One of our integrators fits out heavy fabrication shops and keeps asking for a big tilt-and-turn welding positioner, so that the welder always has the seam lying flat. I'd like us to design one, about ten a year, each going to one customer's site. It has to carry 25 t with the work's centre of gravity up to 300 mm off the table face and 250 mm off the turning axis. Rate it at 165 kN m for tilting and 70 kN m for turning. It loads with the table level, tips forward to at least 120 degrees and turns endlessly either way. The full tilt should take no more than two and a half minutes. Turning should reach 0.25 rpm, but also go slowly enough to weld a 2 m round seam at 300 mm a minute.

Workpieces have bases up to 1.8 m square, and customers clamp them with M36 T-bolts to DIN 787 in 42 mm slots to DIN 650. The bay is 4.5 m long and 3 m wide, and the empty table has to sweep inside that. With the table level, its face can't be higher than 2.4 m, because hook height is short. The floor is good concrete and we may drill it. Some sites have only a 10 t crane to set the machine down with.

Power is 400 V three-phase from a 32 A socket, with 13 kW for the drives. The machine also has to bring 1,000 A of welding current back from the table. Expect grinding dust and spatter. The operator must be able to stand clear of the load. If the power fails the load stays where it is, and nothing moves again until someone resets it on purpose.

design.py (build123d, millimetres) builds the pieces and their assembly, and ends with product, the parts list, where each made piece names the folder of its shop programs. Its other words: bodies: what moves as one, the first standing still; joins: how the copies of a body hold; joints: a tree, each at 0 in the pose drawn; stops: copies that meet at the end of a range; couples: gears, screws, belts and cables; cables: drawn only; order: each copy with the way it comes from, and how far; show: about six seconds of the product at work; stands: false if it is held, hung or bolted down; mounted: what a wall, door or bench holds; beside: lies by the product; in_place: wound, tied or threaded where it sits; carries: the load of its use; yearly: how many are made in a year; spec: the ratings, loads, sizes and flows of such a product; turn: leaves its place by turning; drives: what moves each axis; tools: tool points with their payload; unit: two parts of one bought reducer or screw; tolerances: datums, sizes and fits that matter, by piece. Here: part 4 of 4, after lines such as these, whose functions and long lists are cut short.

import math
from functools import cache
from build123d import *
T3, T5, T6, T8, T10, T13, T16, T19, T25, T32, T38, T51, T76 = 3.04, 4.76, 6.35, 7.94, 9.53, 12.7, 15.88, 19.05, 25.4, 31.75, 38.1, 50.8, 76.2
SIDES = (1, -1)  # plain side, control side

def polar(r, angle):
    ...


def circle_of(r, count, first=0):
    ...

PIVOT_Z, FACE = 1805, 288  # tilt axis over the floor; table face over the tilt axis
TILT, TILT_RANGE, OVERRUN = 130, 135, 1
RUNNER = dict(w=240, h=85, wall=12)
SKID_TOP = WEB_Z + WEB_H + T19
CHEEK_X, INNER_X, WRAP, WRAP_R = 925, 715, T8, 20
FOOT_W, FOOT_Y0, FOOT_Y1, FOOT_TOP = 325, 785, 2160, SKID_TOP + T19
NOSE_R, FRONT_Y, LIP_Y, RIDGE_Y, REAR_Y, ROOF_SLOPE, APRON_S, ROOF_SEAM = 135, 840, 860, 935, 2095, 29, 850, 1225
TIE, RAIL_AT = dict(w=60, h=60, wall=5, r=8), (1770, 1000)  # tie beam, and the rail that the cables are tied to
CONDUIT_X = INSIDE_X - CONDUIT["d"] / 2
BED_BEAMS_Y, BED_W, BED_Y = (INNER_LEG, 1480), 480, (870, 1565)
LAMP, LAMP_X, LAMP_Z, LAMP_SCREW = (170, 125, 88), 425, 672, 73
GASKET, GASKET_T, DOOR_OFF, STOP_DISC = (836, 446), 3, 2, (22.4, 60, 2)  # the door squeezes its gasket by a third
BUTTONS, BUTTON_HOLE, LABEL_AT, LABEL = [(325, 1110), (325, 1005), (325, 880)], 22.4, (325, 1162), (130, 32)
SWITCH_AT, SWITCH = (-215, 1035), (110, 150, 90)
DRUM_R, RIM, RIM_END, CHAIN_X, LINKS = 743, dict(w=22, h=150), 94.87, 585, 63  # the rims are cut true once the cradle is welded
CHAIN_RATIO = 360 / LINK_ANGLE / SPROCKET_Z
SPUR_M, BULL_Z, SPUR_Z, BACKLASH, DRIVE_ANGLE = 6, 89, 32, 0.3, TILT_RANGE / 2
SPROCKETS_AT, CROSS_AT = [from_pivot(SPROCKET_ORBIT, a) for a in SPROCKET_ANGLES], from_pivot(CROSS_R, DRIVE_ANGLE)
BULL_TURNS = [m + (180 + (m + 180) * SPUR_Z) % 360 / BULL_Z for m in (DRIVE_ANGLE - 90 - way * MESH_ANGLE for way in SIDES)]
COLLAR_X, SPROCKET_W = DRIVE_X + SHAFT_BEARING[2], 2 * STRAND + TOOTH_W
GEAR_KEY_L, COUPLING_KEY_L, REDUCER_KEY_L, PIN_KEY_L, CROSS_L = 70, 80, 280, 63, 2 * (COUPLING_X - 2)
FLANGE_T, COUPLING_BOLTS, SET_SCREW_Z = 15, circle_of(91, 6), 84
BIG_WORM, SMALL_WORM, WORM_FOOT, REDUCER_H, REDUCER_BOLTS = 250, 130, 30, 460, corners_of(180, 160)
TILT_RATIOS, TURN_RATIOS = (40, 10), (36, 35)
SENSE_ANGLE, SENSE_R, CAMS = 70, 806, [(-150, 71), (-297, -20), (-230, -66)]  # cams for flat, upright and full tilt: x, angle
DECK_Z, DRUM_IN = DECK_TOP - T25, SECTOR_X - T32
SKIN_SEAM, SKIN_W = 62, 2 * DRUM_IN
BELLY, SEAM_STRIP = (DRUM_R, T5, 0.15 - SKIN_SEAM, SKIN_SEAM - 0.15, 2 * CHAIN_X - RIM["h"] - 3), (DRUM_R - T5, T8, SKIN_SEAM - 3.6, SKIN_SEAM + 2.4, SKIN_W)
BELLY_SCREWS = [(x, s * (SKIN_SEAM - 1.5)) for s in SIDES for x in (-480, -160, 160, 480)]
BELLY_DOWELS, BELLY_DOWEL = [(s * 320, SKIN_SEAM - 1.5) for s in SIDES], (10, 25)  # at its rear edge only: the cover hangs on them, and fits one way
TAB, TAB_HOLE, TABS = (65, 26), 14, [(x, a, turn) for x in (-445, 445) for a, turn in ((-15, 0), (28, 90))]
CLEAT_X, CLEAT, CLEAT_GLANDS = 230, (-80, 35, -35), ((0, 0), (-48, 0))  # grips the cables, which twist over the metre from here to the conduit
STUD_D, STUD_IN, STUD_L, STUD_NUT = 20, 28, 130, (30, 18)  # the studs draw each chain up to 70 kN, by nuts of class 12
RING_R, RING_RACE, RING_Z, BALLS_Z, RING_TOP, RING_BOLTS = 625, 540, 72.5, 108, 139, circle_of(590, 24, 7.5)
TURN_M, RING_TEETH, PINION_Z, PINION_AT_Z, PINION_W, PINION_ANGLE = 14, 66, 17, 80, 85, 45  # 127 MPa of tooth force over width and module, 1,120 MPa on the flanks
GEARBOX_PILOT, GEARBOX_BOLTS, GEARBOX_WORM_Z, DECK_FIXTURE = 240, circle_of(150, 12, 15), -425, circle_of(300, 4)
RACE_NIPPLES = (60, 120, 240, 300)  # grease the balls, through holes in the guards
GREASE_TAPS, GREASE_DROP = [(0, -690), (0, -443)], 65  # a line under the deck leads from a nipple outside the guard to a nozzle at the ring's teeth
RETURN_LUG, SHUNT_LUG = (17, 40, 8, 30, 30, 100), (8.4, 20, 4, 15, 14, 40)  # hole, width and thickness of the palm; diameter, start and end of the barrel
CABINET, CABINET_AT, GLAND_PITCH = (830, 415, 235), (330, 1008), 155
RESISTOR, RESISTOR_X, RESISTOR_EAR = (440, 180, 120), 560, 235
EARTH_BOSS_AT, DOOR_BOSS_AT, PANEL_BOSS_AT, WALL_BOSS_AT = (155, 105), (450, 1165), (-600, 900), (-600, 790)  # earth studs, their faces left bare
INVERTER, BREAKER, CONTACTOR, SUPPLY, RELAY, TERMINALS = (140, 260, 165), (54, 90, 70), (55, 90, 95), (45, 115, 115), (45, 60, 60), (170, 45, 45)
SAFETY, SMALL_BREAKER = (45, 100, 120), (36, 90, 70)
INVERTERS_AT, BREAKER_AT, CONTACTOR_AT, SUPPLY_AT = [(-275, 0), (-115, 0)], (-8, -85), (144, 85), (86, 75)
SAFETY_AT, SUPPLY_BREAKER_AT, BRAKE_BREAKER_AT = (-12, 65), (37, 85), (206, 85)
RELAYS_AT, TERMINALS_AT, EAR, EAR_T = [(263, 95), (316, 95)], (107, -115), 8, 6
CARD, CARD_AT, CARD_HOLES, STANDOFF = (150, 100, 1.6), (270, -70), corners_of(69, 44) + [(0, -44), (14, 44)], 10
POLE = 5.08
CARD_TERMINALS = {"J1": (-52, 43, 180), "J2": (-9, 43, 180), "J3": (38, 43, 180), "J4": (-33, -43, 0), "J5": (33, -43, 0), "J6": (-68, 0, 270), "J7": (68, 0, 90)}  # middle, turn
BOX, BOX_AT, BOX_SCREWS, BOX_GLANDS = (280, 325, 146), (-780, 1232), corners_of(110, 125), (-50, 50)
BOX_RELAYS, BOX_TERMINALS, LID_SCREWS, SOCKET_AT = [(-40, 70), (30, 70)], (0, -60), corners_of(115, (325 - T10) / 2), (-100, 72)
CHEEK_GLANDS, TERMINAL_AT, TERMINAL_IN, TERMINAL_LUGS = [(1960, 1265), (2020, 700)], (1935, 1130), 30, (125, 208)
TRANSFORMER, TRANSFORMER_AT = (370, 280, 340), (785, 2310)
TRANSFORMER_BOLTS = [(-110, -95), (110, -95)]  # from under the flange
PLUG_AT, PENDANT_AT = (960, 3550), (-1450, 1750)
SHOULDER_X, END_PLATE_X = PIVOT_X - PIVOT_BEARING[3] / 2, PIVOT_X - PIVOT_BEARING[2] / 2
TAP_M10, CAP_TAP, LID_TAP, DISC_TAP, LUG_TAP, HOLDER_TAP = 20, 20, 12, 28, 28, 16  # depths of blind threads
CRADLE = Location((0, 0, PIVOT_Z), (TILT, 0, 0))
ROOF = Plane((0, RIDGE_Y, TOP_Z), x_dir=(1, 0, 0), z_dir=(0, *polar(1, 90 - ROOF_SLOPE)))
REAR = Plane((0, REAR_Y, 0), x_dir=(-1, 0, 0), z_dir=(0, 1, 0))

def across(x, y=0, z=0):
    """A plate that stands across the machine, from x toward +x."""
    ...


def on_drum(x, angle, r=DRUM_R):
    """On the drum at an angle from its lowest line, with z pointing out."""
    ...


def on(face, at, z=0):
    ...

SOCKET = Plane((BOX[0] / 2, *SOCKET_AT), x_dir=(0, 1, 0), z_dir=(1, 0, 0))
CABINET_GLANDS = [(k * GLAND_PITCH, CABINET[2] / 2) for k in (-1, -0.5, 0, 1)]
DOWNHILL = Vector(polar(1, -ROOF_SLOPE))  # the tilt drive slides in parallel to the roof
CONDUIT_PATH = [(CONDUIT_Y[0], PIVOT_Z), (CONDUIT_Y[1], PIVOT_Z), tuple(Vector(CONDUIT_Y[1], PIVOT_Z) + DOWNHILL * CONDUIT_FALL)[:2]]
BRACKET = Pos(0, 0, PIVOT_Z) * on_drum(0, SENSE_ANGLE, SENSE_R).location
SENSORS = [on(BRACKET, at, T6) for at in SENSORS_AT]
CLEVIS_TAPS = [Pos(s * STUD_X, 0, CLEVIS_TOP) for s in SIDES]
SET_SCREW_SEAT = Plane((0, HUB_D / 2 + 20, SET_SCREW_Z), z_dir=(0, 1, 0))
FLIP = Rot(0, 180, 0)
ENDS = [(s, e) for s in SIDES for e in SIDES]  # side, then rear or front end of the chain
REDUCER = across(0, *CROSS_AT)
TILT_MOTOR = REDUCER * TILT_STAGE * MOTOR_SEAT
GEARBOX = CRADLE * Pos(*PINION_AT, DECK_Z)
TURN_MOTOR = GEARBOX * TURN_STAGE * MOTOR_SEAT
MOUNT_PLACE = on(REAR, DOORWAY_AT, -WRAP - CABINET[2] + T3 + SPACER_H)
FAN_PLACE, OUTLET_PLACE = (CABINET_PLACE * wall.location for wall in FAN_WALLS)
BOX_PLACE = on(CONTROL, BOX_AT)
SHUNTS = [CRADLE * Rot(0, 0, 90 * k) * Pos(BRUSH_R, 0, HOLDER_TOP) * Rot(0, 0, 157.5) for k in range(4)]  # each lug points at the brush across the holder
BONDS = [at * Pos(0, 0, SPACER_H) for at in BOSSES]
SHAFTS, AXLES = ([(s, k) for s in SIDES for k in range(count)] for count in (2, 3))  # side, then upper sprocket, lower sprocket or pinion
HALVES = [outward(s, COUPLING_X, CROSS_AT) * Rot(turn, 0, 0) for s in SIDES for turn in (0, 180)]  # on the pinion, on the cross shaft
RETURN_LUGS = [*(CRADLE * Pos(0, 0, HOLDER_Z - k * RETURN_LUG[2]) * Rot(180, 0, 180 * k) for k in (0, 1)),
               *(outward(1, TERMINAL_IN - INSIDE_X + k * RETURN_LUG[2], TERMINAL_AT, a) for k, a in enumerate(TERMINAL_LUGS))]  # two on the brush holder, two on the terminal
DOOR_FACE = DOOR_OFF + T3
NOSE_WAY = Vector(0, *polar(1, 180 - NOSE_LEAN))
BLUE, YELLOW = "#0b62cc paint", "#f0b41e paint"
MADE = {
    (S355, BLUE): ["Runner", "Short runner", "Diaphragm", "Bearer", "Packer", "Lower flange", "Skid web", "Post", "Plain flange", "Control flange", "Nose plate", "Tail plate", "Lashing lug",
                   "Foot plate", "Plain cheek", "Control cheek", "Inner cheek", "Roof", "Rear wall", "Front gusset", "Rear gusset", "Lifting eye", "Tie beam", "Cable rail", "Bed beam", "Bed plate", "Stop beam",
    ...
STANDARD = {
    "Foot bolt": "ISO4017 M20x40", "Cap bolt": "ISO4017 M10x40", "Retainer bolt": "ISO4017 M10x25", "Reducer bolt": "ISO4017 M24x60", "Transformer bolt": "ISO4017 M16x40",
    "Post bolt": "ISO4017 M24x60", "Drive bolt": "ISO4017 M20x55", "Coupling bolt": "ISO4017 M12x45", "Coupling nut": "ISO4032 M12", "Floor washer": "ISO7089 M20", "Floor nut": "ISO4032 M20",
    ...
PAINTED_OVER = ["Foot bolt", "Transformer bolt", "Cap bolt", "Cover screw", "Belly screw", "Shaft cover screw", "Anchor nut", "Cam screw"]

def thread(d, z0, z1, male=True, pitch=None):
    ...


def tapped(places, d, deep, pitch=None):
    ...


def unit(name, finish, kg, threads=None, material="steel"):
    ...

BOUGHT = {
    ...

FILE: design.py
    "Ring lug": unit("ring cable lug M8", "tin", 0.006, material="copper"), "Shunt lug": unit("tube cable lug 70 mm2, M8", "tin", 0.035, material="copper"),
    **{name: unit("serrated lock washer DIN 6798 A 8.4", "zinc steel", 0.001) for name in ("Lock washer", "Shunt washer")},
    "Cable bush": unit("push-in cable bush for a hole of 50", "black plastic", 0.01, material="plastic"),
    "Braking resistor": unit("braking resistor 75 ohm in a cage with thermal switch, 2 kW", "zinc steel", 7),
    "Limit switch nut": unit("lock nut M18x1", "brass", 0.008, [thread(18, 0, 4, False, 1)], "brass"),
    "Cable lug": unit("tube cable lug 185 mm2, M16", "tin", 0.17, material="copper"),
    "Earth terminal": unit("insulated welding return terminal 1000 A, M36x2", "black plastic", 0.9, [thread(36, 0, -T19 - 6, pitch=2), *tapped([Pos(0, 0, -T19 - TERMINAL_IN) * FLIP], 16, LUG_TAP)], "brass"),
    "Limit switch": unit("inductive limit switch M18x1, 24 V, 8 mm, normally closed", "brass", 0.08, [thread(18, 0, -30, pitch=1)], "brass"),
    "Final limit switch": unit("fail-safe inductive switch M18x1, 24 V, 8 mm, two monitored outputs", "brass", 0.1, [thread(18, 0, -30, pitch=1)], "brass"),
    "Safety relay": unit("configurable safety relay 24 V, PL e, 12 inputs, 4 outputs of 2 A", "yellow plastic", 0.25, material="plastic"),
    "Supply breaker": unit("circuit breaker, two poles, 400 V 2 A", "white plastic", 0.25, material="plastic"),
    "Brake breaker": unit("circuit breaker, three poles, 400 V 4 A", "white plastic", 0.4, material="plastic"),
    "Tilt inverter": unit("frequency inverter 400 V 7.5 kW 17 A with safe torque off, brake chopper and brake output", "dark grey plastic", 3.9, material="plastic"),
    "Turn inverter": unit("frequency inverter 400 V 5.5 kW 14 A with safe torque off, brake chopper and brake output", "dark grey plastic", 3.8, material="plastic"),
    "Circuit breaker": unit("circuit breaker, three poles, 400 V 32 A", "white plastic", 0.4, material="plastic"),
    "Main contactor": unit("contactor 400 V 40 A with mirror contact, coil 24 V", "grey plastic", 0.8, material="plastic"),
    "Power supply": unit("power supply 400 V to 24 V 5 A", "aluminium", 0.7, material="aluminium"),
    "Brake contactor": unit("contactor with brake rectifier 400 V 4 A, coil 24 V", "grey plastic", 0.25, material="plastic"),
    "Lamp relay": unit("relay 24 V 6 A", "white plastic", 0.15, material="plastic"),
    "Terminal strip": unit("terminal strip, 12 ways, 500 V 41 A, with earth", "grey plastic", 0.3, material="plastic"),
    "Standoff": unit("hexagon standoff M3x10, male and female", "brass", 0.002, [thread(3, 0, -6), thread(3, STANDOFF, STANDOFF - 7, False)], "brass"),
    "Door lock": unit("screw-down door lock M12", "chrome", 0.05, [thread(12, 0, -14)]),
    "Pilot lamp": unit("pilot lamp 22 mm, 24 V LED", "white plastic", 0.03, [thread(22, 0, -20, pitch=1)], "plastic"),
    "Reset switch": unit("selector switch 22 mm with spring return, 24 V 6 A", "chrome", 0.06, [thread(22, 0, -20, pitch=1)], "plastic"),
    "Stop button": unit("emergency stop button 22 mm, two break contacts, 24 V 6 A", "red plastic", 0.08, [thread(22, 0, -20, pitch=1)], "plastic"),
    "Stop disc": unit("backing disc 60 for an emergency stop button", "yellow plastic", 0.005, material="plastic"),
    "Button nut": unit("ring nut M22x1", "black plastic", 0.004, [thread(22, 0, 6, False, 1)], "plastic"),
    "Main switch": unit("enclosed main switch with motor protection, 400 V 32 A, IP55", "white plastic", 0.7, material="plastic"),
    "Pedal socket": unit("flanged socket with screw cap for the foot pedal, 24 V", BLUE, 0.3, material="aluminium"),
    "Gland": unit("cable gland M25x1.5", "dark grey plastic", 0.02, [thread(25, 0, -8, pitch=1.5)], "plastic"),
    "Return gland": unit("cable gland M32x1.5 with strain relief", "dark grey plastic", 0.04, [thread(32, 0, -8, pitch=1.5)], "plastic"),
    "Front lamp": unit("bulkhead warning lamp 24 V 10 W, IP65", "#7d7765 plastic", 0.7, material="plastic"),
    "Transformer": unit("enclosed three-phase autotransformer 400 V 20 kVA", "#9aa0a2 paint", 68, tapped([Pos(*p) * FLIP for p in TRANSFORMER_BOLTS], 16, 24)),
    "Plug": unit("plug IEC 60309, 400 V 32 A, five pins", "red plastic", 0.3, material="plastic"),
    "Pendant": unit("pendant station 24 V with a two-channel stop button, four buttons and a 10 k speed potentiometer", "yellow plastic", 0.9, material="plastic"),
}
PLANNED = {"Chain clevis": {"threads": tapped(CLEVIS_TAPS, STUD_D, STUD_IN + 4)}}


def n(name, first=1, last=None, step=1):
    """Names of copies."""
    return [f"{name}-{k}" for k in range(first, (last or first) + 1, step)]


def of_side(name, k, count):
    """The copies on the plain side (k = 1) or the control side (k = 2), or those of the k-th shaft or quarter."""
    return n(name, (k - 1) * count + 1, k * count)


def joined(how, these, *those):
    return [[a, b, how] for a in these for group in those for b in group]


def put(names, way, travel):
    return {"put": names, "from": list(way), "travel": travel}


def led(names, *moves):
    return {"put": names, "path": [list(m) for m in moves]}


def aside(name, steps, way, travel):
    return [{"group": name, "steps": steps}, put([f"@{name}"], way, travel)]


def tilted(*v):
    return Vector(*v).rotate(Axis.X, TILT)


def radial(angle):
    return tilted(0, *polar(1, angle - 90))


X, Y, Z, N = Vector(1, 0, 0), Vector(0, 1, 0), Vector(0, 0, 1), tilted(0, 0, 1)
DOWN_ROOF = Vector(0, DOWNHILL.X, DOWNHILL.Y)
TILT_BODY = [*n("Deck"), *n("Ring seat"), *n("Sector", 1, 2), *n("Cross web", 1, 2), *n("Cable cleat", 1, 2), *n("Trunnion", 1, 2), *n("Pivot bearing outer", 1, 2), *n("Rim", 1, 2), *n("Front skin"), *n("Rear skin"),
             *n("Seam strip", 1, 2), *n("Belly cover"), *n("Belly screw", 1, 8), *n("Belly dowel", 1, 2), *n("Cover tab", 1, 4), *n("Limit cam", 1, 3), *n("Cam screw", 1, 6), *n("Ring guard", 1, 2), *n("Anchor plate", 1, 4),
             *n("Chain clevis", 1, 4), *n("Anchor stud", 1, 8), *n("Anchor nut", 1, 16), *n("Chain", 1, 2), *n("Fixed ring"), *n("Ring screw", 1, 24), *n("Grease nipple", 1, 5), *n("Line fitting", 1, 2), *n("Grease nozzle"),
             *n("Turn gearbox case"), *n("Gearbox screw", 1, 12), *n("Turn motor stator"), *n("Motor screw", 5, 8), *n("Return gland", 1, 2), *n("Gland", 13),
             *n("Insulator"), *n("Insulator screw", 1, 4), *n("Insulator washer", 1, 4), *n("Holder washer", 1, 2), *n("Brush holder"), *n("Holder screw", 1, 2),
             *n("Brush spring", 1, 4), *n("Brush", 1, 4), *n("Shunt lug", 1, 4), *n("Shunt washer", 1, 4), *n("Shunt screw", 1, 4), *n("Cable lug", 1, 2), *n("Lug washer"), *n("Lug screw")]  # the brushes slide on their springs
TABLE_BODY = [*n("Table quarter", 1, 4), *n("Table back", 1, 4), *n("Back strip", 1, 4), *n("Slot rib", 1, 8), *n("Short rib", 1, 8), *n("Table edge", 1, 4), *n("Table corner", 1, 4), *n("Bolt spacer", 1, 4), *n("Table hub"),
              *n("Table seat"), *n("Earth disc"), *n("Disc dowel"), *n("Disc screw"), *n("Table screw", 1, 32), *n("Turning ring")]
CHEEKS, FLANGES, RUNNERS = {1: n("Plain cheek"), 2: n("Control cheek")}, {1: n("Plain flange"), 2: n("Control flange")}, {1: n("Runner", 1, 2), 2: ["Runner-3", "Short runner-1"]}
SHAFT_NAMES = [f"{side} {level} sprocket" for side in ("plain", "control") for level in ("upper", "lower")]

def axle(k, level):
    """The upper, lower or pinion shaft of a side."""
    return n(("Upper shaft", "Lower shaft", "Spur pinion")[level], k)


def rings(k, level, *which):
    """Rings of the bearings on that shaft."""
    return [f"{name}-{3 * k - 2 + level}" for name in which]


INNER_RINGS = ("Shaft bearing inner", "End bearing inner")


def sprocket_body(k, level):
    j = 2 * k - 1 + level
    return [*axle(k, level), *rings(k, level, *INNER_RINGS), *(f"{name}-{j}" for name in ("Sprocket", "Locking assembly", "Bull gear")), *of_side("Gear key", j, 2)]


CROSS_BODY = [*n("Cross shaft"), *n("Reducer key"), *n("Tilt reducer wheel"), *n("Spur pinion", 1, 2), *rings(1, 2, *INNER_RINGS), *rings(2, 2, *INNER_RINGS),
              *n("Coupling half", 1, 4), *n("Coupling key", 1, 8), *n("Set screw", 1, 4), *n("Coupling bolt", 1, 12), *n("Coupling nut", 1, 12)]


def drive_joins(k):
    """The bull gears are shrunk on hot; a locking assembly makes its own press fit, as its screws draw its cones together."""
    joins = [*joined("press", n("Spur pinion", k), n("Coupling half", 2 * k - 1)), *joined("press", of_side("Drive dowel", k, 2), n("Drive plate", k), n("Inner cheek", k))]
    for level in range(3):
        joins += joined("press", axle(k, level), rings(k, level, *INNER_RINGS))
    for level, j in enumerate((2 * k - 1, 2 * k)):
        joins += joined("press", axle(k, level), n("Bull gear", j)) + joined("press", n("Locking assembly", j), axle(k, level), n("Sprocket", j))
    return joins


# Welds are MAG fillet or butt welds; their beads and bevels are left out
# Housing, cradle and table are stress-relieved, then their bores and seats are cut in line, and they are painted; those programs are written for the one piece
def side_joins(k):
    web, lower, inner, sector = (n(name, k) for name in ("Skid web", "Lower flange", "Inner cheek", "Sector"))
    upper = FLANGES[k]
    return [*joined("weld", RUNNERS[k], of_side("Diaphragm", k, 2), of_side("Bearer", k, 2), of_side("Packer", k, 3)), *joined("weld", lower, of_side("Packer", k, 3), web),
            *joined("weld", of_side("Post", k, 6), lower, web, upper), *joined("weld", web, upper, n("Nose plate", k), n("Tail plate", k)), *joined("weld", n("Tail plate", k), lower, upper),
            *joined("weld", n("Foot plate", k), CHEEKS[k], inner, upper, of_side("Front gusset", k, 2), of_side("Rear gusset", k, 4), n("Bed beam", 1, 2), n("Apron"), n("Rear wall")),
            *joined("weld", CHEEKS[k], n("Pivot boss", k), n("Conduit", k), n("Nose band", k), n("Apron"), n("Roof"), n("Rear wall"), n("Lifting eye", k), n("Bed beam", 1, 2), n("Cable rail")),
            *joined("weld", inner, n("Pivot boss", k), n("Stop beam", 1, 2), n("Nose band", k), n("Tie beam"), n("Apron"), n("Roof")),
            *joined("weld", n("Apron"), of_side("Front gusset", k, 2)), *joined("weld", n("Rear wall"), of_side("Rear gusset", k, 4), n("Hinge pin", k)), *joined("weld", n("Door"), n("Hinge eye", k)),
            *joined("weld", sector, n("Deck"), n("Cross web", 1, 2), n("Trunnion", k), n("Rim", k), of_side("Anchor plate", k, 2), n("Front skin"), n("Rear skin")),
            *joined("weld", n("Rim", k), n("Front skin"), n("Rear skin"), of_side("Anchor plate", k, 2)),
            *joined("weld", n("Deck"), n("Cross web", k), n("Ring guard", k), n("Cable cleat", k), of_side("Anchor plate", k, 2)),
            *joined("press", n("Pivot bearing outer", k), n("Trunnion", k)), *joined("press", n("Cable bush", k), n("End plate", k)), *drive_joins(k)]


def quarter_joins(k):
    ribs = n("Slot rib", 2 * k - 1) + n("Slot rib", 2 * k % 8 + 2)
    return [*joined("weld", n("Table quarter", k), n("Table edge", k), n("Table corner", k), n("Table hub"), n("Table quarter", k % 4 + 1), ribs, n("Bolt spacer", k), of_side("Short rib", k, 2)),
            *joined("weld", ribs, n("Bolt spacer", k), n("Table back", k)), *joined("weld", n("Table back", k), n("Table edge", k)),
            *joined("weld", n("Back strip", k), of_side("Slot rib", k, 2), n("Table corner", k), n("Table hub")), *joined("weld", n("Table seat"), n("Table back", k), n("Back strip", k))]


def skid_steps(k, s):
    return [put(RUNNERS[k][:1], Z, 300), put(of_side("Diaphragm", k, 2) + of_side("Bearer", k, 2), -s * X, 300), put(RUNNERS[k][1:], -s * X, 300), put(of_side("Packer", k, 3), Z, 100), put(n("Lower flange", k), Z, 100),
            put(n("Skid web", k), Z, 100), put(of_side("Post", k, 6), Z, 320), put(FLANGES[k], Z, 100), put(n("Nose plate", k), NOSE_WAY, 150), put(n("Tail plate", k), Y, 100)]


def cheek_steps(k, s):
    inward = -s * X
    return [put(CHEEKS[k], Z, 100), put(n("Pivot boss", k) + n("Conduit", k), inward, 250), put(n("Foot plate", k), -Z, 100), put(n("Inner cheek", k), inward, 150)]


def keys(names, turn):
    return [put([key], Vector(0, *polar(way, turn)), 30) for key, way in zip(names, SIDES)]


def coupling_steps(j, way):
    return [*keys(of_side("Coupling key", j, 2), 0), put(n("Coupling half", j), way, 120), put(n("Set screw", j), (HALVES[j - 1] * SET_SCREW_SEAT.location).z_axis.direction, 40)]


def coupling_screws(k, s):
    """Bolts and nuts come down through the roof, on either side of the shaft."""
    steps = []
    for name, half, back in (("Coupling bolt", HALVES[2 * k - 1], -s * 60), ("Coupling nut", HALVES[2 * k - 2], s * 20)):
        for copy, p in zip(of_side(name, k, 6), COUPLING_BOLTS):
            off = (on(half, p).position - half.position).dot(DOWN_ROOF)
            steps.append(led([copy], X * back, DOWN_ROOF * (math.copysign(100, off) - off), ROOF.z_dir * 1100))
    return steps


def axle_steps(k, s, level):
    """Gear and end bearing go onto a shaft hot, each against its shoulder."""
    j = 2 * k - 1 + level
    gear = [*keys(of_side("Gear key", j, 2), BULL_TURNS[level]), put(n("Bull gear", j), s * X, 180)] if level < 2 else []
    steps = [put(axle(k, level), Z, 100), *gear, put(rings(k, level, "End bearing outer", "End bearing inner"), s * X, 60)]
    return aside(f"axle {3 * k - 2 + level}", steps, -s * X, 250)


def drive_steps(k, s):
    """One side's drive is built on the bench, lowered through the roof, slid into the inner cheek, set to the chain's radius and dowelled."""
    inward, bolts = -s * X, of_side("Post bolt", k, 6)
    bench = [put(n("Bearing plate", k), Z, 100), put(of_side("Drive post", k, 3), inward, 50), put(bolts[:3], s * X, 80), *(step for level in (1, 0, 2) for step in axle_steps(k, s, level)),
             *(put(rings(k, level, "Shaft bearing outer", "Shaft bearing inner"), inward, 160) for level in range(3)),
             put(n("Drive plate", k), inward, 180), put(bolts[3:], inward, 200), put(of_side("Bearing retainer", k, 3), inward, 150), put(of_side("Retainer bolt", k, 12), inward, 150),
             put(of_side("Locking assembly", k, 2), inward, 100), put(of_side("Sprocket", k, 2), inward, 120), *coupling_steps(2 * k - 1, inward)]
    return [{"group": f"drive {k}", "steps": bench}, led([f"@drive {k}"], DOWN_ROOF * 510, inward * 200, ROOF.z_dir * 1100),
            *(led(of_side(name, k, count), inward * 250, ROOF.z_dir * 1300) for name, count in (("Drive bolt", 8), ("Drive dowel", 2)))]


def pivot_steps(k, s):
    """The end plate is screwed on from inside the drum."""
    inward = -s * X
    by_belly = (inward * 40, -N * 150, inward * 150, tilted(0, -200, 0), -N * 1000)
    return [put(n("Pivot shim", k), Z, 400), *aside(f"pin {k}", [put(n("Pivot pin", k), Z, 100), put(n("Pin key", k), -Y, 30)], s * X, 320),
            led(n("End plate", k), *by_belly), *(led(names, inward * 100, *by_belly[1:]) for names in (of_side("End plate screw", k, 4), n("Cable bush", k))),
            put(n("Pivot cap", k), s * X, 50), put(of_side("Cap bolt", k, 4), s * X, 70)]


def both(steps):
    return [step for k, s in enumerate(SIDES, 1) for step in steps(k, s)]


def one_by_one(names, way, travel):
    return [put([name], way, travel) for name in names]


def earth_stud(k):
    return one_by_one([f"Mount spacer-{k + 4}", *(f"{name}-{k}" for name in LUG_STACK)], -Y, 30)


LUG_STACK = ("Ring lug", "Lock washer", "Terminal screw")
HOUSING_STEPS = [
    *both(lambda k, s: aside(f"cheek {k}", cheek_steps(k, s), Z, 300)), put(n("Bed beam", 1, 2), Y, 1400), put(n("Bed plate"), Z, 300), put(n("Cable rail"), Y, 500),
    put(n("Stop beam", 2), -Y, 700), put(n("Stop beam", 1), Z, 300), put(n("Tie beam"), Z, 700),
    put(n("Apron"), -Y, 700), put(n("Nose band", 1, 2), Vector(0, *polar(1, 157.5)), 1500), put(n("Front gusset", 1, 4), -Y, 150),
    *aside("rear wall", [put(n("Rear wall"), Y, 100), *aside("cabinet", [put(n("Cabinet"), Y, 100), put(n("Mount spacer", 1, 4), Y, 260), led(n("Mount spacer", 5), Z * 10, Y * 260), put(n("Cabinet end", 1, 2), Y, 260)], -Y, 300), put(n("Hinge pin", 1, 2), Y, 50), put(n("Mount spacer", 8), -Y, 30)], Y, 450),
    put(n("Rear gusset", 1, 8), Y, 100), led(n("Foot bolt", 1, 2) + n("Foot bolt", 5, 6), Z * 45, -Y * 300), led(n("Foot bolt", 3, 4) + n("Foot bolt", 7, 8), Z * 45, Y * 300),
    put(n("Switch bracket"), -Y, 150), put(n("Roof"), Z, 300), put(n("Lifting eye", 1, 2), Y + Z, 200), put(n("Cable hook", 1, 4) + n("Terminal hood") + n("Lashing lug"), -X, 100)]
TILT_DRIVE_STEPS = [
    *both(drive_steps), led(n("Braking resistor", 1), Y * 20, -X * 100, Z * 1200), led(n("Braking resistor", 2), Y * 20, X * 100, Z * 1200),
    led(n("Mount screw", 5, 6), Y * 40, Z * 250, -X * 100, Z * 950), led(n("Mount screw", 7, 8), Y * 40, Z * 250, X * 100, Z * 950), led(n("Foot shim", 1, 4), Z * 200, ROOF.z_dir * 1300),
    {"group": "tilt reducer", "steps": [put([f"Tilt reducer {part}-1" for part in ("case", "wheel", "shaft", "worm")], Z, 100), put(n("Tilt motor stator") + n("Tilt motor rotor"), X, 120), put(n("Motor screw", 1, 4), X, 60),
                                        *aside("cross shaft", [put(n("Cross shaft"), Z, 100), put(n("Reducer key"), Y, 40)], -X, CROSS_L), *both(lambda k, s: coupling_steps(2 * k, s * X))]},
    led(["@tilt reducer"], (0, 150, 170), -X * 50, ROOF.z_dir * 1000), led(n("Reducer bolt", 1, 2), Z * 450, -Y * 1800), put(n("Reducer bolt", 3, 4), Z, 1300),
    *both(lambda k, s: [*coupling_screws(k, s), put(n("Shaft cover", k), s * X, 50), put(of_side("Shaft cover screw", k, 4), s * X, 40)]),
    led(n("Limit switch", 1, 3) + n("Final limit switch", 1, 2), BRACKET.z_axis.direction * 60, ROOF.z_dir * 900), put(n("Limit switch nut", 1, 5), Vector(0, *polar(1, SENSE_ANGLE + 90)), 60)]
SKIN_WAY = (SKIN_SEAM + RIM_END) / 2
CRADLE_STEPS = [
    put(n("Deck"), N, 100), put(n("Cross web", 1, 2) + n("Cable cleat", 1, 2), -N, 300), put(n("Ring seat"), N, 100), *both(lambda k, s: [put(n("Sector", k), s * X, 100), put(n("Trunnion", k), s * X, 100)]),
    *aside("front skin", [put(n("Front skin"), N, 100), put(n("Seam strip", 2), -radial(-SKIN_SEAM), 50)], radial(-SKIN_WAY), 300),
    *aside("rear skin", [put(n("Rear skin"), N, 100), put(n("Seam strip", 1), -radial(SKIN_SEAM), 50)], radial(SKIN_WAY), 300), *both(lambda k, s: [put(n("Rim", k), s * X, 200)]),
    put(n("Anchor plate", 1, 4), N, 100), *one_by_one(n("Ring guard", 1, 2), N, 150), put(n("Belly dowel", 1, 2), radial(BELLY_DOWELS[0][1]), 40),
    *both(lambda k, s: [put(n("Pivot bearing outer", k) + n("Pivot bearing inner", k), s * X, 120), led(n("Return gland", k), s * X * 20, -N * 1000)]), led(n("Gland", 13), -X * 20, -N * 1000),
    put(n("Line fitting", 2), -N, 1000), led(n("Line fitting", 1), -N * 60, tilted(0, 110, 0), -N * 260, tilted(0, 300, 0), -N * 700), put(n("Grease nozzle") + n("Grease nipple", 5), N, 150),
    put(n("Fixed ring") + n("Turning ring"), N, 200), *(put(n("Grease nipple", k), tilted(*polar(1, a), 0), 300) for k, a in enumerate(RACE_NIPPLES, 1)),
    put(n("Ring screw", 3, 10) + n("Ring screw", 15, 22), -N, 1000),
    led(n("Ring screw", 1, 2) + n("Ring screw", 23, 24), -N * 150, -X * 150, -N * 850), led(n("Ring screw", 11, 14), -N * 150, X * 150, -N * 850),
    *aside("turn gearbox", [put([f"Turn gearbox {part}-1" for part in ("case", "output", "sun", "worm")], N, 100), put(n("Turn motor stator") + n("Turn motor rotor"), -X, 120), put(n("Motor screw", 5, 8), -X, 60)], -N, 1000),
    put(n("Gearbox screw", 1, 7) + n("Gearbox screw", 12), -N, 1000), led(n("Gearbox screw", 8, 11), -N * 80, tilted(0, -130, 0), -N * 900),
    put(n("Turn pinion"), N, 120), put(n("Shaft washer"), N, 50), put(n("Washer screw", 1, 3), N, 50),
    *(put(n("Chain clevis", k), tilted(0, e, 0), 100) for k, (_, e) in enumerate(ENDS, 1)), put(n("Anchor stud", 1, 8), N, 160),
    put(n("Anchor nut", 1, 8), N, 80), put(n("Anchor nut", 9, 16), N, 80)]
TABLE_STEPS = [  # built face down
    *one_by_one(n("Table quarter", 1, 4), -N, 100), put(n("Table hub"), -N, 150), put(n("Slot rib", 1, 8), -N, 100), put(n("Bolt spacer", 1, 4), -N, 100), put(n("Short rib", 1, 8), -N, 100),
    put(n("Table corner", 1, 4), -N, 100), *one_by_one(n("Table edge", 1, 4) + n("Back strip", 1, 4), -N, 100), put(n("Table back", 1, 4), -N, 100), put(n("Table seat"), -N, 50),
    put(n("Disc dowel"), -N, 40), put(n("Earth disc"), -N, 60), put(n("Disc screw"), N, 120)]
BY_BELLY = (-N * 160, tilted(0, -230, 0), -N * 1000)
BRUSH_STEPS = [
    {"group": "brush gear", "steps": [put(n("Brush holder"), N, 100), put(n("Insulator"), -N, 50), put(n("Holder washer", 1, 2), -N, 50), put(n("Holder screw", 1, 2), -N, 50), *one_by_one(n("Cable lug", 1, 2) + n("Lug washer") + n("Lug screw"), -N, 50),
                                      *(put(n(name, 1, 4), N, 120) for name in ("Brush spring", "Brush", "Shunt lug", "Shunt washer", "Shunt screw"))]},
    led(["@brush gear"], *BY_BELLY), led(n("Insulator washer", 1, 4), *BY_BELLY), led(n("Insulator screw", 1, 4), *BY_BELLY)]
DEVICES = [*n("Tilt inverter"), *n("Turn inverter"), *n("Circuit breaker"), *n("Main contactor"), *n("Power supply"), *n("Brake contactor", 1, 2), *n("Terminal strip"), *n("Safety relay"), *n("Supply breaker"), *n("Brake breaker")]
ELECTRIC_STEPS = [
    led(n("Gland", 1, 4), -X * 40, -Y * 145, X * 120, Z * 1200), led(n("Gland", 5, 8), X * 40, -Y * 145, Z * 1200), put(n("Gland", 9, 10) + n("Earth terminal"), -X, 80),
    *(led([name], X * 60, Z * 100, -Y * 250, X * 200, Z * 1200) for name in n("Cable lug", 3, 4) + n("Lug washer", 2) + n("Lug screw", 2)),
    put(n("Cabinet fan"), -Z, 900), led(n("Outlet filter"), Z * 5, -Y * 250, Z * 900), led(n("Fan screw", 1, 4), Z * 100, Y * 300), led(n("Fan screw", 5, 8), -Z * 100, Y * 300),
    *(led(n(name, 1), Z * 100, Y * 300) for name in LUG_STACK), *(led(n(name, 4), -Y * 30, Z * 130, Y * 200) for name in LUG_STACK),
    *aside("mounting plate", [put(n("Mounting plate"), Y, 50), put(DEVICES, Y, 50), put(n("Device screw", 1, 22), Y, 30), put(n("Standoff", 1, 6), Y, 30), put(n("Logic card"), Y, 30), put(n("Card screw", 1, 6), Y, 30)], Y, 300),
    put(n("Mount screw", 1, 4), Y, 40),
    {"group": "door", "steps": [put(n("Door"), Y, 50), put(n("Hinge eye", 1, 2), Z, 50), *earth_stud(2), put(n("Door gasket"), -Y, 50), put(n("Stop disc"), Y, 30),
                                put(n("Label plate") + n("Pilot lamp") + n("Reset switch") + n("Stop button"), Y, 70), put(n("Label screw", 1, 2), Y, 30), put(n("Button nut", 1, 3), -Y, 60)]},
    led(["@door"], X * 45, (0, 10, -10), Y * 150), put(n("Hinge clip", 1, 2), Y, 30), put(n("Door lock", 1, 2) + n("Cover screw", 19, 20), Y, 40),
    *aside("service panel", [put(n("Service panel"), Y, 50), put(n("Main switch"), Y, 50), put(n("Switch screw", 1, 2), Y, 30), put(n("Switch nut", 1, 2), -Y, 30), *earth_stud(3)], Y, 100), put(n("Cover screw", 13, 18), Y, 30),
    *aside("side box", [put(n("Side box"), X, 50), put(n("Box top"), Z, 50), put(n("Box floor"), -Z, 50), put(n("Gland", 11, 12), -Z, 40), put(n("Pedal socket"), -Y, 60), put(n("Device screw", 29, 30), -Y, 30)], -X, 100),
    put(n("Mount screw", 9, 12) + n("Lamp relay", 1, 2) + n("Terminal strip", 2), -X, 170), put(n("Device screw", 23, 28), -X, 170), put(n("Box window"), -X, 50), put(n("Box frame"), -X, 50), put(n("Window screw", 1, 4), -X, 30),
    put(n("Front lamp", 1, 2), -Y, 100), put(n("Lamp screw", 1, 4), -Y, 100), put(n("Transformer") + n("Plug") + n("Pendant"), Z, 400),
    *(led(n("Transformer bolt", k), -Z * 60, way * X * 200) for k, way in ((1, -1), (2, 1)))]
COVER_STEPS = [
    {"group": "belly cover", "steps": [put(n("Belly cover"), N, 50), *(put(n("Cover tab", k), radial(a), 40) for k, (_, a, _) in enumerate(TABS, 1))]},
    {**put(["@belly cover"], radial(BELLY_DOWELS[0][1]), 18), "turn": {"at": list((CRADLE * on_drum(0, BELLY[3], DRUM_R - T5).location).position), "axis": [1, 0, 0], "angle": 1.1}},  # hung on its dowels, then swung shut
    put(n("Belly screw", 1, 4), radial(BELLY_SCREWS[0][1]), 25),
    *(led(names, radial(BELLY_SCREWS[-1][1]) * 17, s * X * 75, radial(BELLY_SCREWS[-1][1]) * 60, Z * 1200) for s, names in zip(SIDES, (n("Belly screw", 5, 6), n("Belly screw", 7, 8)))),
    *(put(names, radial(a), 30) for k, (_, a) in enumerate(CAMS, 1) for names in (n("Limit cam", k), of_side("Cam screw", k, 2))),
    *aside("roof cover", [put(n("Roof cover"), ROOF.z_dir, 100), put(n("Cover tab", 5, 6), -ROOF.z_dir, 40), put(n("Cover tab", 7, 8), ROOF.z_dir, 40)], ROOF.z_dir, 100), put(n("Cover screw", 1, 12), ROOF.z_dir, 30),
    put(n("Floor anchor", 1, 4), -Z, 60),  # they are set in the floor first, and the machine is lowered over them
    *(led(n(name, 1, 4), Z * 60, Y * 500) for name in ("Floor washer", "Floor nut"))]


def cable(d, *legs, finish="black rubber", bend=3.3):
    """A cable along corner points, given as (body, points) from one end to the other, with its corners rounded."""
    corners = [(body, Vector(p)) for body, points in legs for p in points]
    ways = [(b - a).normalized() for (_, a), (_, b) in zip(corners, corners[1:])]
    through = [[corners[0][0], corners[0][1], ways[0]]]
    for (body, p), a, b in zip(corners[1:], ways, ways[1:]):
        run = bend * d * math.tan(math.radians(a.get_angle(b)) / 2)
        through += [[body, p - a * run, a], [body, p + b * run, b]] if run > 0.01 else [[body, p, a]]
    through.append([corners[-1][0], corners[-1][1], ways[-1]])
    return {"d": d, "finish": finish, "through": [[body, [round(c, 1) for c in p], [round(c, 3) for c in way]] for body, p, way in through]}


def wire(d, *points, **words):
    return cable(d, ("frame", points), **words)


def in_cradle(*points):
    return "cradle", [(CRADLE * Pos(*p)).position for p in points]


def coil(turns):
    """The pendant's lead, wound round the four hooks."""
    points = []
    for k in range(turns):
        x, out = -CHEEK_X - 24 - 16 * (k % 4 if k < 4 else 7 - k), 17 * (k // 4)
        points += [(x, 1775 + out, 1040), (x, 1735 + out, 1345 + out), (x, 1315 - out, 1345 + out), (x, 1275 - out, 1040), (x, 1315 - out, 715 - out), (x, 1735 + out, 715 - out)]
    return points


GY, PLATE_Y = REAR_Y - WRAP - CABINET[2] / 2, MOUNT_PLACE.position.Y + T6  # the glands' plane; the face that the devices stand on
LOW, BRAKING, MID, HIGH = (CABINET_AT[1] + v for v, _ in CABINET_GLANDS)
RAIL_TOP = RAIL_AT[1] + TIE["h"] / 2
BOX_X, LEFT, RIGHT, TOP, BOTTOM = -CHEEK_X - BOX[2] / 2, (-1, 0), (1, 0), (0, 1), (0, -1)
BACKS = [(at * Pos(0, 0, 36)).position for at in SENSORS]


def lead(size, at, side, along=0, deep=25, base=MOUNT_PLACE):
    """Where a lead enters that side of a device."""
    return tuple(on(base, [c + way * s / 2 + along * (way == 0) for c, way, s in zip(at, side, size)], T6 + deep).position)


def box_lead(size, at, side, along):
    return lead(size, at, side, along, 30, BOX_PLACE)


def terminal(name, poles=0, high=0):
    """A point over the logic card, so many poles from the middle of a terminal block."""
    u, v, turn = CARD_TERMINALS[name]
    u, v = (u, v + POLE * poles) if turn % 180 else (u + POLE * poles, v)
    return tuple(on(MOUNT_PLACE, (CARD_AT[0] + u, CARD_AT[1] + v), T6 + STANDOFF + CARD[2] + high).position)


def onto(name, poles, y, high=0):
    x, _, z = terminal(name, poles)
    return (x, y, z), terminal(name, poles, high)


def signal(*points):
    return wire(4, *points, finish="blue plastic")


def to_card(start, z, name, poles):
    """From a device up or down to the height z, across, and onto a terminal block."""
    x, y, _ = start
    return signal(start, (x, y, z), (terminal(name, poles)[0], y, z), *onto(name, poles, y))


def link(d, start, end, z):
    """From one device up or down to the height z, across, and on to another."""
    return wire(d, start, (*start[:2], z), (*end[:2], z), end)


def elbow(d, start, end):
    """From the top or bottom of one device into the side of another."""
    return wire(d, start, (*start[:2], end[2]), end)


def barrel(lug, out=24):
    """Where the wire enters a ring lug, or a point further along it."""
    return tuple((lug * Pos(out, 0, 3.5)).position)


def earth(*points):
    return wire(5, *points, finish="green plastic")


def along(lug, size, out=0, up=0):
    """Where the cable enters a tube lug, or a point further along it."""
    return (lug * Pos(size[5] + out, 0, size[3] / 2 + 0.5 + up)).position


def by_pivot(side, y, corner, aside_by):
    """Through a pivot pin's bore and window, and through the conduit."""
    x = side * (CONDUIT_X + aside_by)
    return [(side * (END_PLATE_X - 20), y, PIVOT_Z), (side * corner, y, PIVOT_Z), (side * corner, 130, PIVOT_Z), (x, 290, PIVOT_Z), (x, *CONDUIT_PATH[1]), Vector(x, *CONDUIT_PATH[2]) + DOWN_ROOF * 70]


def from_holder(lug, side):
    """From the brush holder to the cleat."""
    return "cradle", [along(lug, RETURN_LUG), along(lug, RETURN_LUG, 25), *in_cradle((side * (CLEAT_X - 30), 0, 0), (side * (CLEAT_X + 40), 0, 0))[1]]


def sensor_lead(k, *end):
    """From a switch down to the bed, along it to the rail, and into the cabinet."""
    p, (dy, dz), x, z = BACKS[k], circle_of(4.4, 5, 90)[k], -BED_W / 2 - 12 - 6 * k, FOOT_TOP + RUNNER["w"] + 4
    y = RAIL_AT[0] - TIE["w"] / 2 - 4  # tied to the rail's front
    return wire(5, p, p + BRACKET.z_axis.direction * 40, (x, 850, 1300), (x, 850, z), (x, y - 90, z), (x, y, RAIL_AT[1] - 12 + 6 * k), (200 + 6 * k, y, RAIL_AT[1] - 12 + 6 * k),
                (200 + 6 * k, y, HIGH + dz), (200 + 6 * k, GY + dy, HIGH + dz), (end[0][0], GY + dy, HIGH + dz), *end)


SWITCH_IN, SWITCH_OUT = (tuple(on(REAR, (SWITCH_AT[0] + u, SWITCH_AT[1] - SWITCH[1] / 2 - 26), T3 + 40).position) for u in (-32, 32))
TRANSFORMER_IN, TRANSFORMER_OUT = ((TRANSFORMER_AT[0] - TRANSFORMER[0] / 2 - 24, TRANSFORMER_AT[1] + y, SKID_TOP + 40) for y in (-105, -60))
TILT_BOX, TURN_BOX = ((motor * Pos(140, 0, -130)).position + way * 60 for motor, way in ((TILT_MOTOR, Y), (TURN_MOTOR, N)))  # the motors' terminal boxes
RETURN_LOOP, OVER_LUG = [(-890, 1300), (-890, RAIL_TOP + 45), (-110, RAIL_TOP + 45)], along(RETURN_LUGS[2], RETURN_LUG, 130)

# Rails: 400 V three-phase 32 A from the plug, through main switch, autotransformer, terminal strip, breaker and main contactor to both inverters;
#   400 V 4 A from the main contactor through the brake breaker to both brake contactors; 400 V 2 A through the supply breaker to the power supply;
#   24 V 5 A from it for the safety relay, logic card, contactor coils, limit switches, pendant, lamps and the cabinet's fan; welding return 1000 A, insulated from the frame.
# Earth: from the plug to the terminal strip, thence to a stud on the frame, to studs on door and service panel, and in their cables to both motors and both resistors.
# Tilt motor (15 A, 17 A at the torque limit): tilt inverter, hybrid cable 4G4 + 2 x 1.5; its brake: brake contactor 1, same cable. Lowering feeds 1.4 kW into braking resistor 1.
# Turn motor (10 A at the torque limit): turn inverter, hybrid cable 4G2.5 + 4 x 1.5 through the control side's pivot; its brake and fan: brake contactor 2, same cable. Braking resistor 2.
# Each brake contactor hangs on its inverter's brake output, through the logic card: a brake opens once its motor holds the load, and closes once it stands.
# Limit switches (flat, upright, full tilt), pendant and pedal: inputs of the logic card, whose interlocked relays give the inverters their run signals. No encoders.
# The pendant's potentiometer passes through the card to the turn inverter's speed input.
# Safety relay, inputs with test pulses: both contacts of each stop button, both final limit switches, both resistors' thermal switches (two more cores of their cables), the main contactor's mirror contact.
#   Its outputs: the main contactor's coil, both channels of both inverters' safe torque off, and READY to the card; when they drop, the drives are cut and the spring brakes close.
#   It restarts only when the reset switch is turned and let go; held, that switch lets the tilt creep back off a final limit.
# Lamps: relays in the side box. Welding return: earth disc, four brushes with shunts of 70 mm2, holder, one cable of 185 mm2 (500 A) through each pivot, terminal.
CABLES = [
    # mains: plug, main switch, transformer, terminal strip, breaker, contactor, inverters; supply breaker and power supply
    wire(16, (*PLUG_AT, 44), (PLUG_AT[0], PLUG_AT[1] - 120, 44), (860, 3200, 8), (400, 2780, 8), (270, 2300, 230), (*SWITCH_IN[:2], 650), SWITCH_IN),
    wire(16, SWITCH_OUT, (*SWITCH_OUT[:2], 560), (200, 2180, 330), (400, TRANSFORMER_IN[1], 330), (470, *TRANSFORMER_IN[1:]), TRANSFORMER_IN),
    wire(16, TRANSFORMER_OUT, (480, *TRANSFORMER_OUT[1:]), (300, 2260, 450), (250, GY, 480), (250, GY, LOW), (-150, GY, LOW), (-290, PLATE_Y + 25, 828), (-400, PLATE_Y + 25, 828), lead(TERMINALS, TERMINALS_AT, BOTTOM, -37)),
    elbow(8, lead(TERMINALS, TERMINALS_AT, TOP, -55), lead(BREAKER, BREAKER_AT, RIGHT, 25)),
    link(8, lead(BREAKER, BREAKER_AT, TOP, 15, 40), lead(CONTACTOR, CONTACTOR_AT, BOTTOM, -14, 40), 1011),
    elbow(8, lead(CONTACTOR, CONTACTOR_AT, BOTTOM, 0, 58), lead(INVERTER, INVERTERS_AT[1], RIGHT, -19, 58)),
    wire(8, lead(INVERTER, INVERTERS_AT[1], LEFT, 100), lead(INVERTER, INVERTERS_AT[0], RIGHT, 100)),
    link(5, lead(BREAKER, BREAKER_AT, TOP, -15, 20), lead(SMALL_BREAKER, SUPPLY_BREAKER_AT, BOTTOM, 0, 20), 1002),
    wire(5, lead(SMALL_BREAKER, SUPPLY_BREAKER_AT, RIGHT), lead(SUPPLY, SUPPLY_AT, LEFT, 10)),
    # earth studs: the door's lead passes the hinge, the service panel has a strap
    earth(lead(TERMINALS, TERMINALS_AT, BOTTOM, 48), (*lead(TERMINALS, TERMINALS_AT, BOTTOM, 48)[:2], barrel(BONDS[0])[2]), barrel(BONDS[0])),
    earth(barrel(BONDS[1]), barrel(BONDS[1], 50), (-500, 2015, DOOR_BOSS_AT[1]), (-500, 2015, 975), (-500, PLATE_Y + 25, 975), lead(TERMINALS, TERMINALS_AT, TOP, 63)),
    earth(barrel(BONDS[2]), barrel(BONDS[2], 150), barrel(BONDS[3], 150), barrel(BONDS[3])),
    # brakes: 400 V from the main contactor through their breaker, and on to the motor cables at the inverters; braking resistors
    wire(4, lead(CONTACTOR, CONTACTOR_AT, RIGHT), lead(BREAKER, BRAKE_BREAKER_AT, LEFT)),
    wire(4, lead(BREAKER, BRAKE_BREAKER_AT, RIGHT, 10), lead(RELAY, RELAYS_AT[0], LEFT)),
    wire(4, lead(RELAY, RELAYS_AT[0], RIGHT), lead(RELAY, RELAYS_AT[1], LEFT)),
    *(link(4, lead(RELAY, relay, TOP, 12, 16 + 20 * k), lead(INVERTER, inverter, TOP, 40, 16 + 20 * k), 1200) for k, (relay, inverter) in enumerate(zip(RELAYS_AT, INVERTERS_AT))),
    wire(10, (15, GY, BRAKING), (420, GY, BRAKING), (420, 1780, 735), (420, BED_Y[1] + RESISTOR[2], 735)),
    wire(10, (-285, GY, BRAKING), (-830, GY, BRAKING), (-830, 1850, 900), (-700, 1770, 735), (-700, BED_Y[1] + RESISTOR[2], 735)),
    # motors; the turn motor's cable twists between the control side's cleat and conduit
    wire(16, (15, GY, MID), (TILT_BOX.X, GY, MID), (TILT_BOX.X, 1810, TILT_BOX.Z), TILT_BOX),
    cable(16, ("frame", [(-285, GY, MID), (-825, GY, MID), (-825, 1830, 1160), *by_pivot(-1, 13, 806, -13)[::-1]]),
          in_cradle((-CLEAT_X - 40, *CLEAT_GLANDS[1]), (-125, *CLEAT_GLANDS[1])), ("cradle", [TURN_BOX + N * 120, TURN_BOX])),
    # welding return: the brushes' shunts, and one cable through each pivot; the plain side's runs along the rail, and the control side's has a loop there, so that both are of one length and share the current
    *(cable(11, ("cradle", [along(lug, SHUNT_LUG, out, up) for out, up in ((0, 0), (9, 0), (35, 13.5), (60.5, 13.5))]), finish="copper") for lug in SHUNTS),
    cable(25, from_holder(RETURN_LUGS[0], 1), ("frame", [*by_pivot(1, 0, 830, 0), (CONDUIT_X, RAIL_AT[0], 1300), (CONDUIT_X, RAIL_AT[0], RAIL_TOP + 13),
                                                         (along(RETURN_LUGS[3], RETURN_LUG).X, RAIL_AT[0] - 8, RAIL_TOP + 13), along(RETURN_LUGS[3], RETURN_LUG)]), bend=3.1),
    cable(25, from_holder(RETURN_LUGS[1], -1), ("frame", [*by_pivot(-1, -8, 836, 8), *((x, RAIL_AT[0], z) for x, z in RETURN_LOOP), (RETURN_LOOP[-1][0], *tuple(OVER_LUG)[1:]),
                                                          OVER_LUG, along(RETURN_LUGS[2], RETURN_LUG)]), bend=3.1),
    # grease line
    cable(6, in_cradle((*GREASE_TAPS[0], DECK_Z - 20), *((*p, DECK_Z - GREASE_DROP) for p in GREASE_TAPS), (*GREASE_TAPS[1], DECK_Z - 20)), finish="zinc steel"),
    # limit switches to the card, final limits to the safety relay
    *(sensor_lead(k, *onto("J2", 2 * k - 2, 1940)) for k in range(3)), *(sensor_lead(k, lead(SAFETY, SAFETY_AT, TOP, 10 * k - 45, 80)) for k in (3, 4)),
    # side box, its relays and pedal socket, and the lamps
    wire(10, *onto("J7", 0, 2025, 13)[::-1], (-680, 2025, 1090), (-685, GY, HIGH), (-830, GY, HIGH), (-830, *CHEEK_GLANDS[0]), (-995, *CHEEK_GLANDS[0]), (-995, 1897, 1190), (-995, 1897, 900),
         (-933, 1830, 800), (-933, 1100, 800), (BOX_X, 830, 900), (BOX_X, 830, 1130), box_lead(TERMINALS, BOX_TERMINALS, BOTTOM, BOX_GLANDS[0])),
    *(signal(box_lead(TERMINALS, BOX_TERMINALS, TOP, at[0] + 15), box_lead(RELAY, at, BOTTOM, 15)) for at in BOX_RELAYS),
    signal((BOX_PLACE * SOCKET.location * Pos(0, 0, -25)).position, (-997, 690, 1132), (-975, 708, 1120), box_lead(TERMINALS, BOX_TERMINALS, BOTTOM, 72)),
    wire(10, box_lead(TERMINALS, BOX_TERMINALS, BOTTOM, BOX_GLANDS[1]), (BOX_X, 730, 1130), (BOX_X, 730, 950), (-960, 790, 720), (-880, 740, 630), (-640, 760, 640), (-580, 825, 690), (-LAMP_X - LAMP[0] / 2, 825, 690)),
    wire(10, (LAMP[0] / 2 - LAMP_X, 828, 700), (-290, 828, 700), (-220, 828, 720), (220, 828, 720), (290, 828, 700), (LAMP_X - LAMP[0] / 2, 828, 700)),
    # pendant: its lead ends at the safety relay, and the buttons' cores go on to the card
    wire(14, lead(SAFETY, SAFETY_AT, BOTTOM, 5, 72), (-380, PLATE_Y + 72, 970), (-380, GY, LOW), (-850, GY, LOW), (-850, *CHEEK_GLANDS[1]), (-1040, *CHEEK_GLANDS[1]), (-1030, 1830, 900), *coil(8),
         (-1060, 1850, 800), (-1150, 2100, 400), (-1300, 2300, 7), (PENDANT_AT[0], 2150, 7), (PENDANT_AT[0], PENDANT_AT[1] + 240, 32), (PENDANT_AT[0], PENDANT_AT[1] + 160, 32), bend=4.5),
    to_card(lead(SAFETY, SAFETY_AT, BOTTOM, -14, 50), 1020, "J4", 0),
    # safety relay: supply and READY, contactor, safe torque off and thermal switches at the inverters, stop button and reset switch
    to_card(lead(SAFETY, SAFETY_AT, BOTTOM, -14, 81), 1020, "J6", -1),
    link(4, lead(SAFETY, SAFETY_AT, TOP, 14, 50), lead(CONTACTOR, CONTACTOR_AT, TOP, 0, 50), 1180),
    signal(lead(SAFETY, SAFETY_AT, LEFT, 0, 60), lead(INVERTER, INVERTERS_AT[1], RIGHT, SAFETY_AT[1], 60)),
    signal(lead(INVERTER, INVERTERS_AT[1], LEFT, SAFETY_AT[1], 60), lead(INVERTER, INVERTERS_AT[0], RIGHT, SAFETY_AT[1], 60)),

    *(signal((-u, REAR_Y + face - 45, v), (-u, y, v), (-u, y, z), (-u, PLATE_Y + deep, z), lead(SAFETY, SAFETY_AT, TOP, 7, deep))
      for (u, v), face, y, z, deep in ((BUTTONS[2], DOOR_FACE + STOP_DISC[2], 2024, 1182, 68), (BUTTONS[1], DOOR_FACE, 2030, 1189, 60))),
    # 24 V in the cabinet: supply, brake contactors' coils, run signals, pilot lamp, fan
    to_card(lead(SUPPLY, SUPPLY_AT, BOTTOM, 8, 28), 1023, "J1", 0),
    *(to_card(lead(RELAY, at, BOTTOM, 18 - 36 * k, 30 + 8 * k), 1050, "J3", 2 * k - 1) for k, at in enumerate(RELAYS_AT)),
    *(to_card(lead(INVERTER, at, BOTTOM, 45, 60 - 8 * k), 866, "J5", 2 - 5 * (k == 0)) for k, at in enumerate(INVERTERS_AT)),
    signal((-BUTTONS[0][0], REAR_Y + DOOR_FACE - 45, BUTTONS[0][1]), (-BUTTONS[0][0], 2036, BUTTONS[0][1]), (-BUTTONS[0][0], 2036, 1196), (terminal("J6")[0], 2036, 1196), *onto("J6", 1, 2036)),
    signal(lead(SUPPLY, SUPPLY_AT, BOTTOM, 14, 70), (-430, PLATE_Y + 70, 985), (-430, 2005, 965), (-430, 2005, 830), (-150, 1990, 830), (FAN_PLACE * Pos(15, 20, 6)).position),
]


def hinge(name, on_body, place, axis=(0, 0, 1), at=(0, 0, 0), moves=None, **words):
    frame = place * Pos(*at)
    return {"name": name, "type": "hinge", "on": on_body, "moves": moves or name, "at": list(frame.position), "axis": list((frame * Pos(*axis)).position - frame.position), **words}


MOTOR_RPM, TILT_STOPS = 1450, [-OVERRUN - TILT, TILT_RANGE + OVERRUN - TILT]
# The worms pass less from rest than when running. Each inverter's torque limit starts the rated load, and gives the peak when running, which the gearing bears.
TILT_RATIO = CHAIN_RATIO * BULL_Z / SPUR_Z * math.prod(TILT_RATIOS)  # 7,182: 56 N m give 169 kN m from rest at 42%, and 221 at 55%, 13 kN m at the reducer
TURN_RATIO = RING_TEETH / PINION_Z * math.prod(TURN_RATIOS)  # 4,892: 30 N m give 70 kN m from rest at 48%, and 91 at 62%, 24 kN m at the gearbox

product = {
    "name": "Two-axis welding positioner, 25 t",
    "yearly": 10,
    "pieces": {**{name: {"folder": name.lower().replace(" ", "_"), "material": material, "finish": finish, **PLANNED.get(name, {})} for (material, finish), names in MADE.items() for name in names},
               **{name: {"bought": size, **({"finish": BLUE} if name in PAINTED_OVER else {})} for name, size in STANDARD.items()}, **BOUGHT},
    # Unscrewed, the door swings up on its pins; it is listed with the frame
    "bodies": {"frame": n("Runner"), "cradle": TILT_BODY, "table": TABLE_BODY, **{name: sprocket_body(j // 2 + 1, j % 2) for j, name in enumerate(SHAFT_NAMES)}, "cross shaft": CROSS_BODY,
               "tilt worm": n("Tilt reducer shaft"), "tilt rotor": n("Tilt motor rotor") + n("Tilt reducer worm"),
               "turn pinion": [*n("Turn pinion"), *n("Turn gearbox output"), *n("Shaft washer"), *n("Washer screw", 1, 3)],
               "turn sun": n("Turn gearbox sun"), "turn rotor": n("Turn motor rotor") + n("Turn gearbox worm")},
    "joins": [*side_joins(1), *side_joins(2), *(j for k in range(1, 5) for j in quarter_joins(k)),
              *joined("weld", n("Control cheek"), n("Cable hook", 1, 4), n("Terminal hood")), *joined("weld", n("Lashing lug"), n("Runner", 3)),
              *joined("weld", n("Bed plate"), n("Bed beam", 1, 2)), *joined("weld", n("Tie beam"), n("Roof")), *joined("weld", n("Stop beam"), n("Switch bracket")), *joined("weld", n("Rear wall"), n("Roof"), n("Cabinet")),
              *joined("weld", n("Cabinet"), n("Cabinet end", 1, 2), n("Mount spacer", 1, 5)), *joined("weld", n("Door"), n("Mount spacer", 6)),
              *joined("weld", n("Service panel"), n("Mount spacer", 7)), *joined("weld", n("Rear wall"), n("Mount spacer", 8)),
              *joined("weld", n("Side box"), n("Box top"), n("Box floor")), *joined("weld", n("Deck"), n("Ring seat")),
              *joined("weld", n("Rear skin"), n("Seam strip")), *joined("weld", n("Front skin"), n("Seam strip", 2)), *joined("weld", n("Belly cover"), n("Cover tab", 1, 4)),
              *joined("weld", n("Roof cover"), n("Cover tab", 5, 8)), *joined("glue", n("Door"), n("Door gasket")),
              *joined("press", n("Disc dowel"), n("Table hub")), *joined("press", n("Belly dowel", 1, 2), n("Seam strip"))],
    "joints": [hinge("tilt", "frame", CRADLE, (1, 0, 0), moves="cradle", range=TILT_STOPS),
               hinge("turn", "cradle", CRADLE, at=(0, 0, BALLS_Z), moves="table"),
               *(hinge(name, "frame", across(s * COLLAR_X, *SPROCKETS_AT[k])) for name, (s, k) in zip(SHAFT_NAMES, SHAFTS)),
               hinge("cross shaft", "frame", REDUCER), hinge("tilt worm", "frame", REDUCER, (1, 0, 0), (0, -BIG_WORM, 0)), hinge("tilt rotor", "frame", TILT_MOTOR),
               hinge("turn pinion", "cradle", GEARBOX), hinge("turn sun", "cradle", GEARBOX, at=(0, 0, GEARBOX_WORM_Z)), hinge("turn rotor", "cradle", TURN_MOTOR)],
    "stops": [{"joint": "tilt", "at": at, "between": [f"Anchor plate-{k}", f"Stop beam-{k}"]} for k, at in enumerate(TILT_STOPS, 1)],
    "couples": [*({"follows": name, "drive": "tilt", "ratio": -CHAIN_RATIO, "between": [f"Sprocket-{j}", f"Chain-{(j + 1) // 2}"]} for j, name in enumerate(SHAFT_NAMES, 1)),
                {"follows": "cross shaft", "drive": SHAFT_NAMES[0], "ratio": -BULL_Z / SPUR_Z, "between": ["Spur pinion-1", "Bull gear-1"]},
                {"follows": "tilt worm", "drive": "cross shaft", "ratio": TILT_RATIOS[0], "between": ["Tilt reducer shaft-1", "Tilt reducer wheel-1"], "unit": True},
                {"follows": "tilt rotor", "drive": "tilt worm", "ratio": TILT_RATIOS[1], "between": ["Tilt reducer worm-1", "Tilt reducer shaft-1"], "unit": True},
                {"follows": "turn pinion", "drive": "turn", "ratio": RING_TEETH / PINION_Z, "between": ["Turn pinion-1", "Turning ring-1"]},
                {"follows": "turn sun", "drive": "turn pinion", "ratio": TURN_RATIOS[0], "between": ["Turn gearbox sun-1", "Turn gearbox output-1"], "unit": True},
                {"follows": "turn rotor", "drive": "turn sun", "ratio": TURN_RATIOS[1], "between": ["Turn gearbox worm-1", "Turn gearbox sun-1"], "unit": True}],
    "drives": [{"joint": "tilt", "by": ["Tilt motor stator-1", "Tilt motor rotor-1"], "rated": 165000, "peak": 220000, "speed": round(6 * MOTOR_RPM / TILT_RATIO, 2), "brake": True},
               {"joint": "turn", "by": ["Turn motor stator-1", "Turn motor rotor-1"], "rated": 70000, "peak": 90000, "speed": round(6 * MOTOR_RPM / TURN_RATIO, 2), "brake": True}],
    "tools": [{"on": "Table hub-1", "at": list((CRADLE * Pos(0, 0, FACE)).position), "payload_kg": 25000}],
    "carries": [{"on": n("Table quarter", 1, 4), "newtons": 245000}],
    "stands": False, "mounted": [*RUNNERS[1], *RUNNERS[2], *n("Floor anchor", 1, 4)],
    "beside": ["Plug-1", "Pendant-1"],
    "cables": CABLES,
    "tolerances": {"together": [["Inner cheek", "Drive plate"]]},  # each drive is dowelled once it is set to its chain
    "order": [*both(lambda k, s: aside(f"skid {k}", skid_steps(k, s), Z, 100)), *HOUSING_STEPS, *TILT_DRIVE_STEPS, *aside("cradle", CRADLE_STEPS, Vector(0, *polar(1, DRIVE_ANGLE + 90)), 1500),
              *both(pivot_steps), {"put": n("Chain", 1, 2), "in_place": "wound"}, *aside("table", TABLE_STEPS, N, 300), put(n("Table screw", 1, 32), N, 150), *BRUSH_STEPS, *ELECTRIC_STEPS, *COVER_STEPS],
    "show": [{"move": {"tilt": -TILT}, "seconds": 2}, {"move": {"turn": 90}, "seconds": 1}, {"move": {"tilt": 45 - TILT, "turn": 180}, "seconds": 1.2},
             {"move": {"tilt": 90 - TILT}, "seconds": 0.8}, {"move": {"turn": 360}, "seconds": 1.6, "steady": True}, {"move": {"tilt": 0}, "seconds": 0.8}],
    "spec": {"grams": 8000000, "volts": 400, "watts": 13000,
             "loads": [{"on": "Table hub-1", "newtons": 245000, "way": [0, 0, -1]}, {"joint": "tilt", "newton_metres": 165000}, {"joint": "turn", "newton_metres": 70000}]},
}
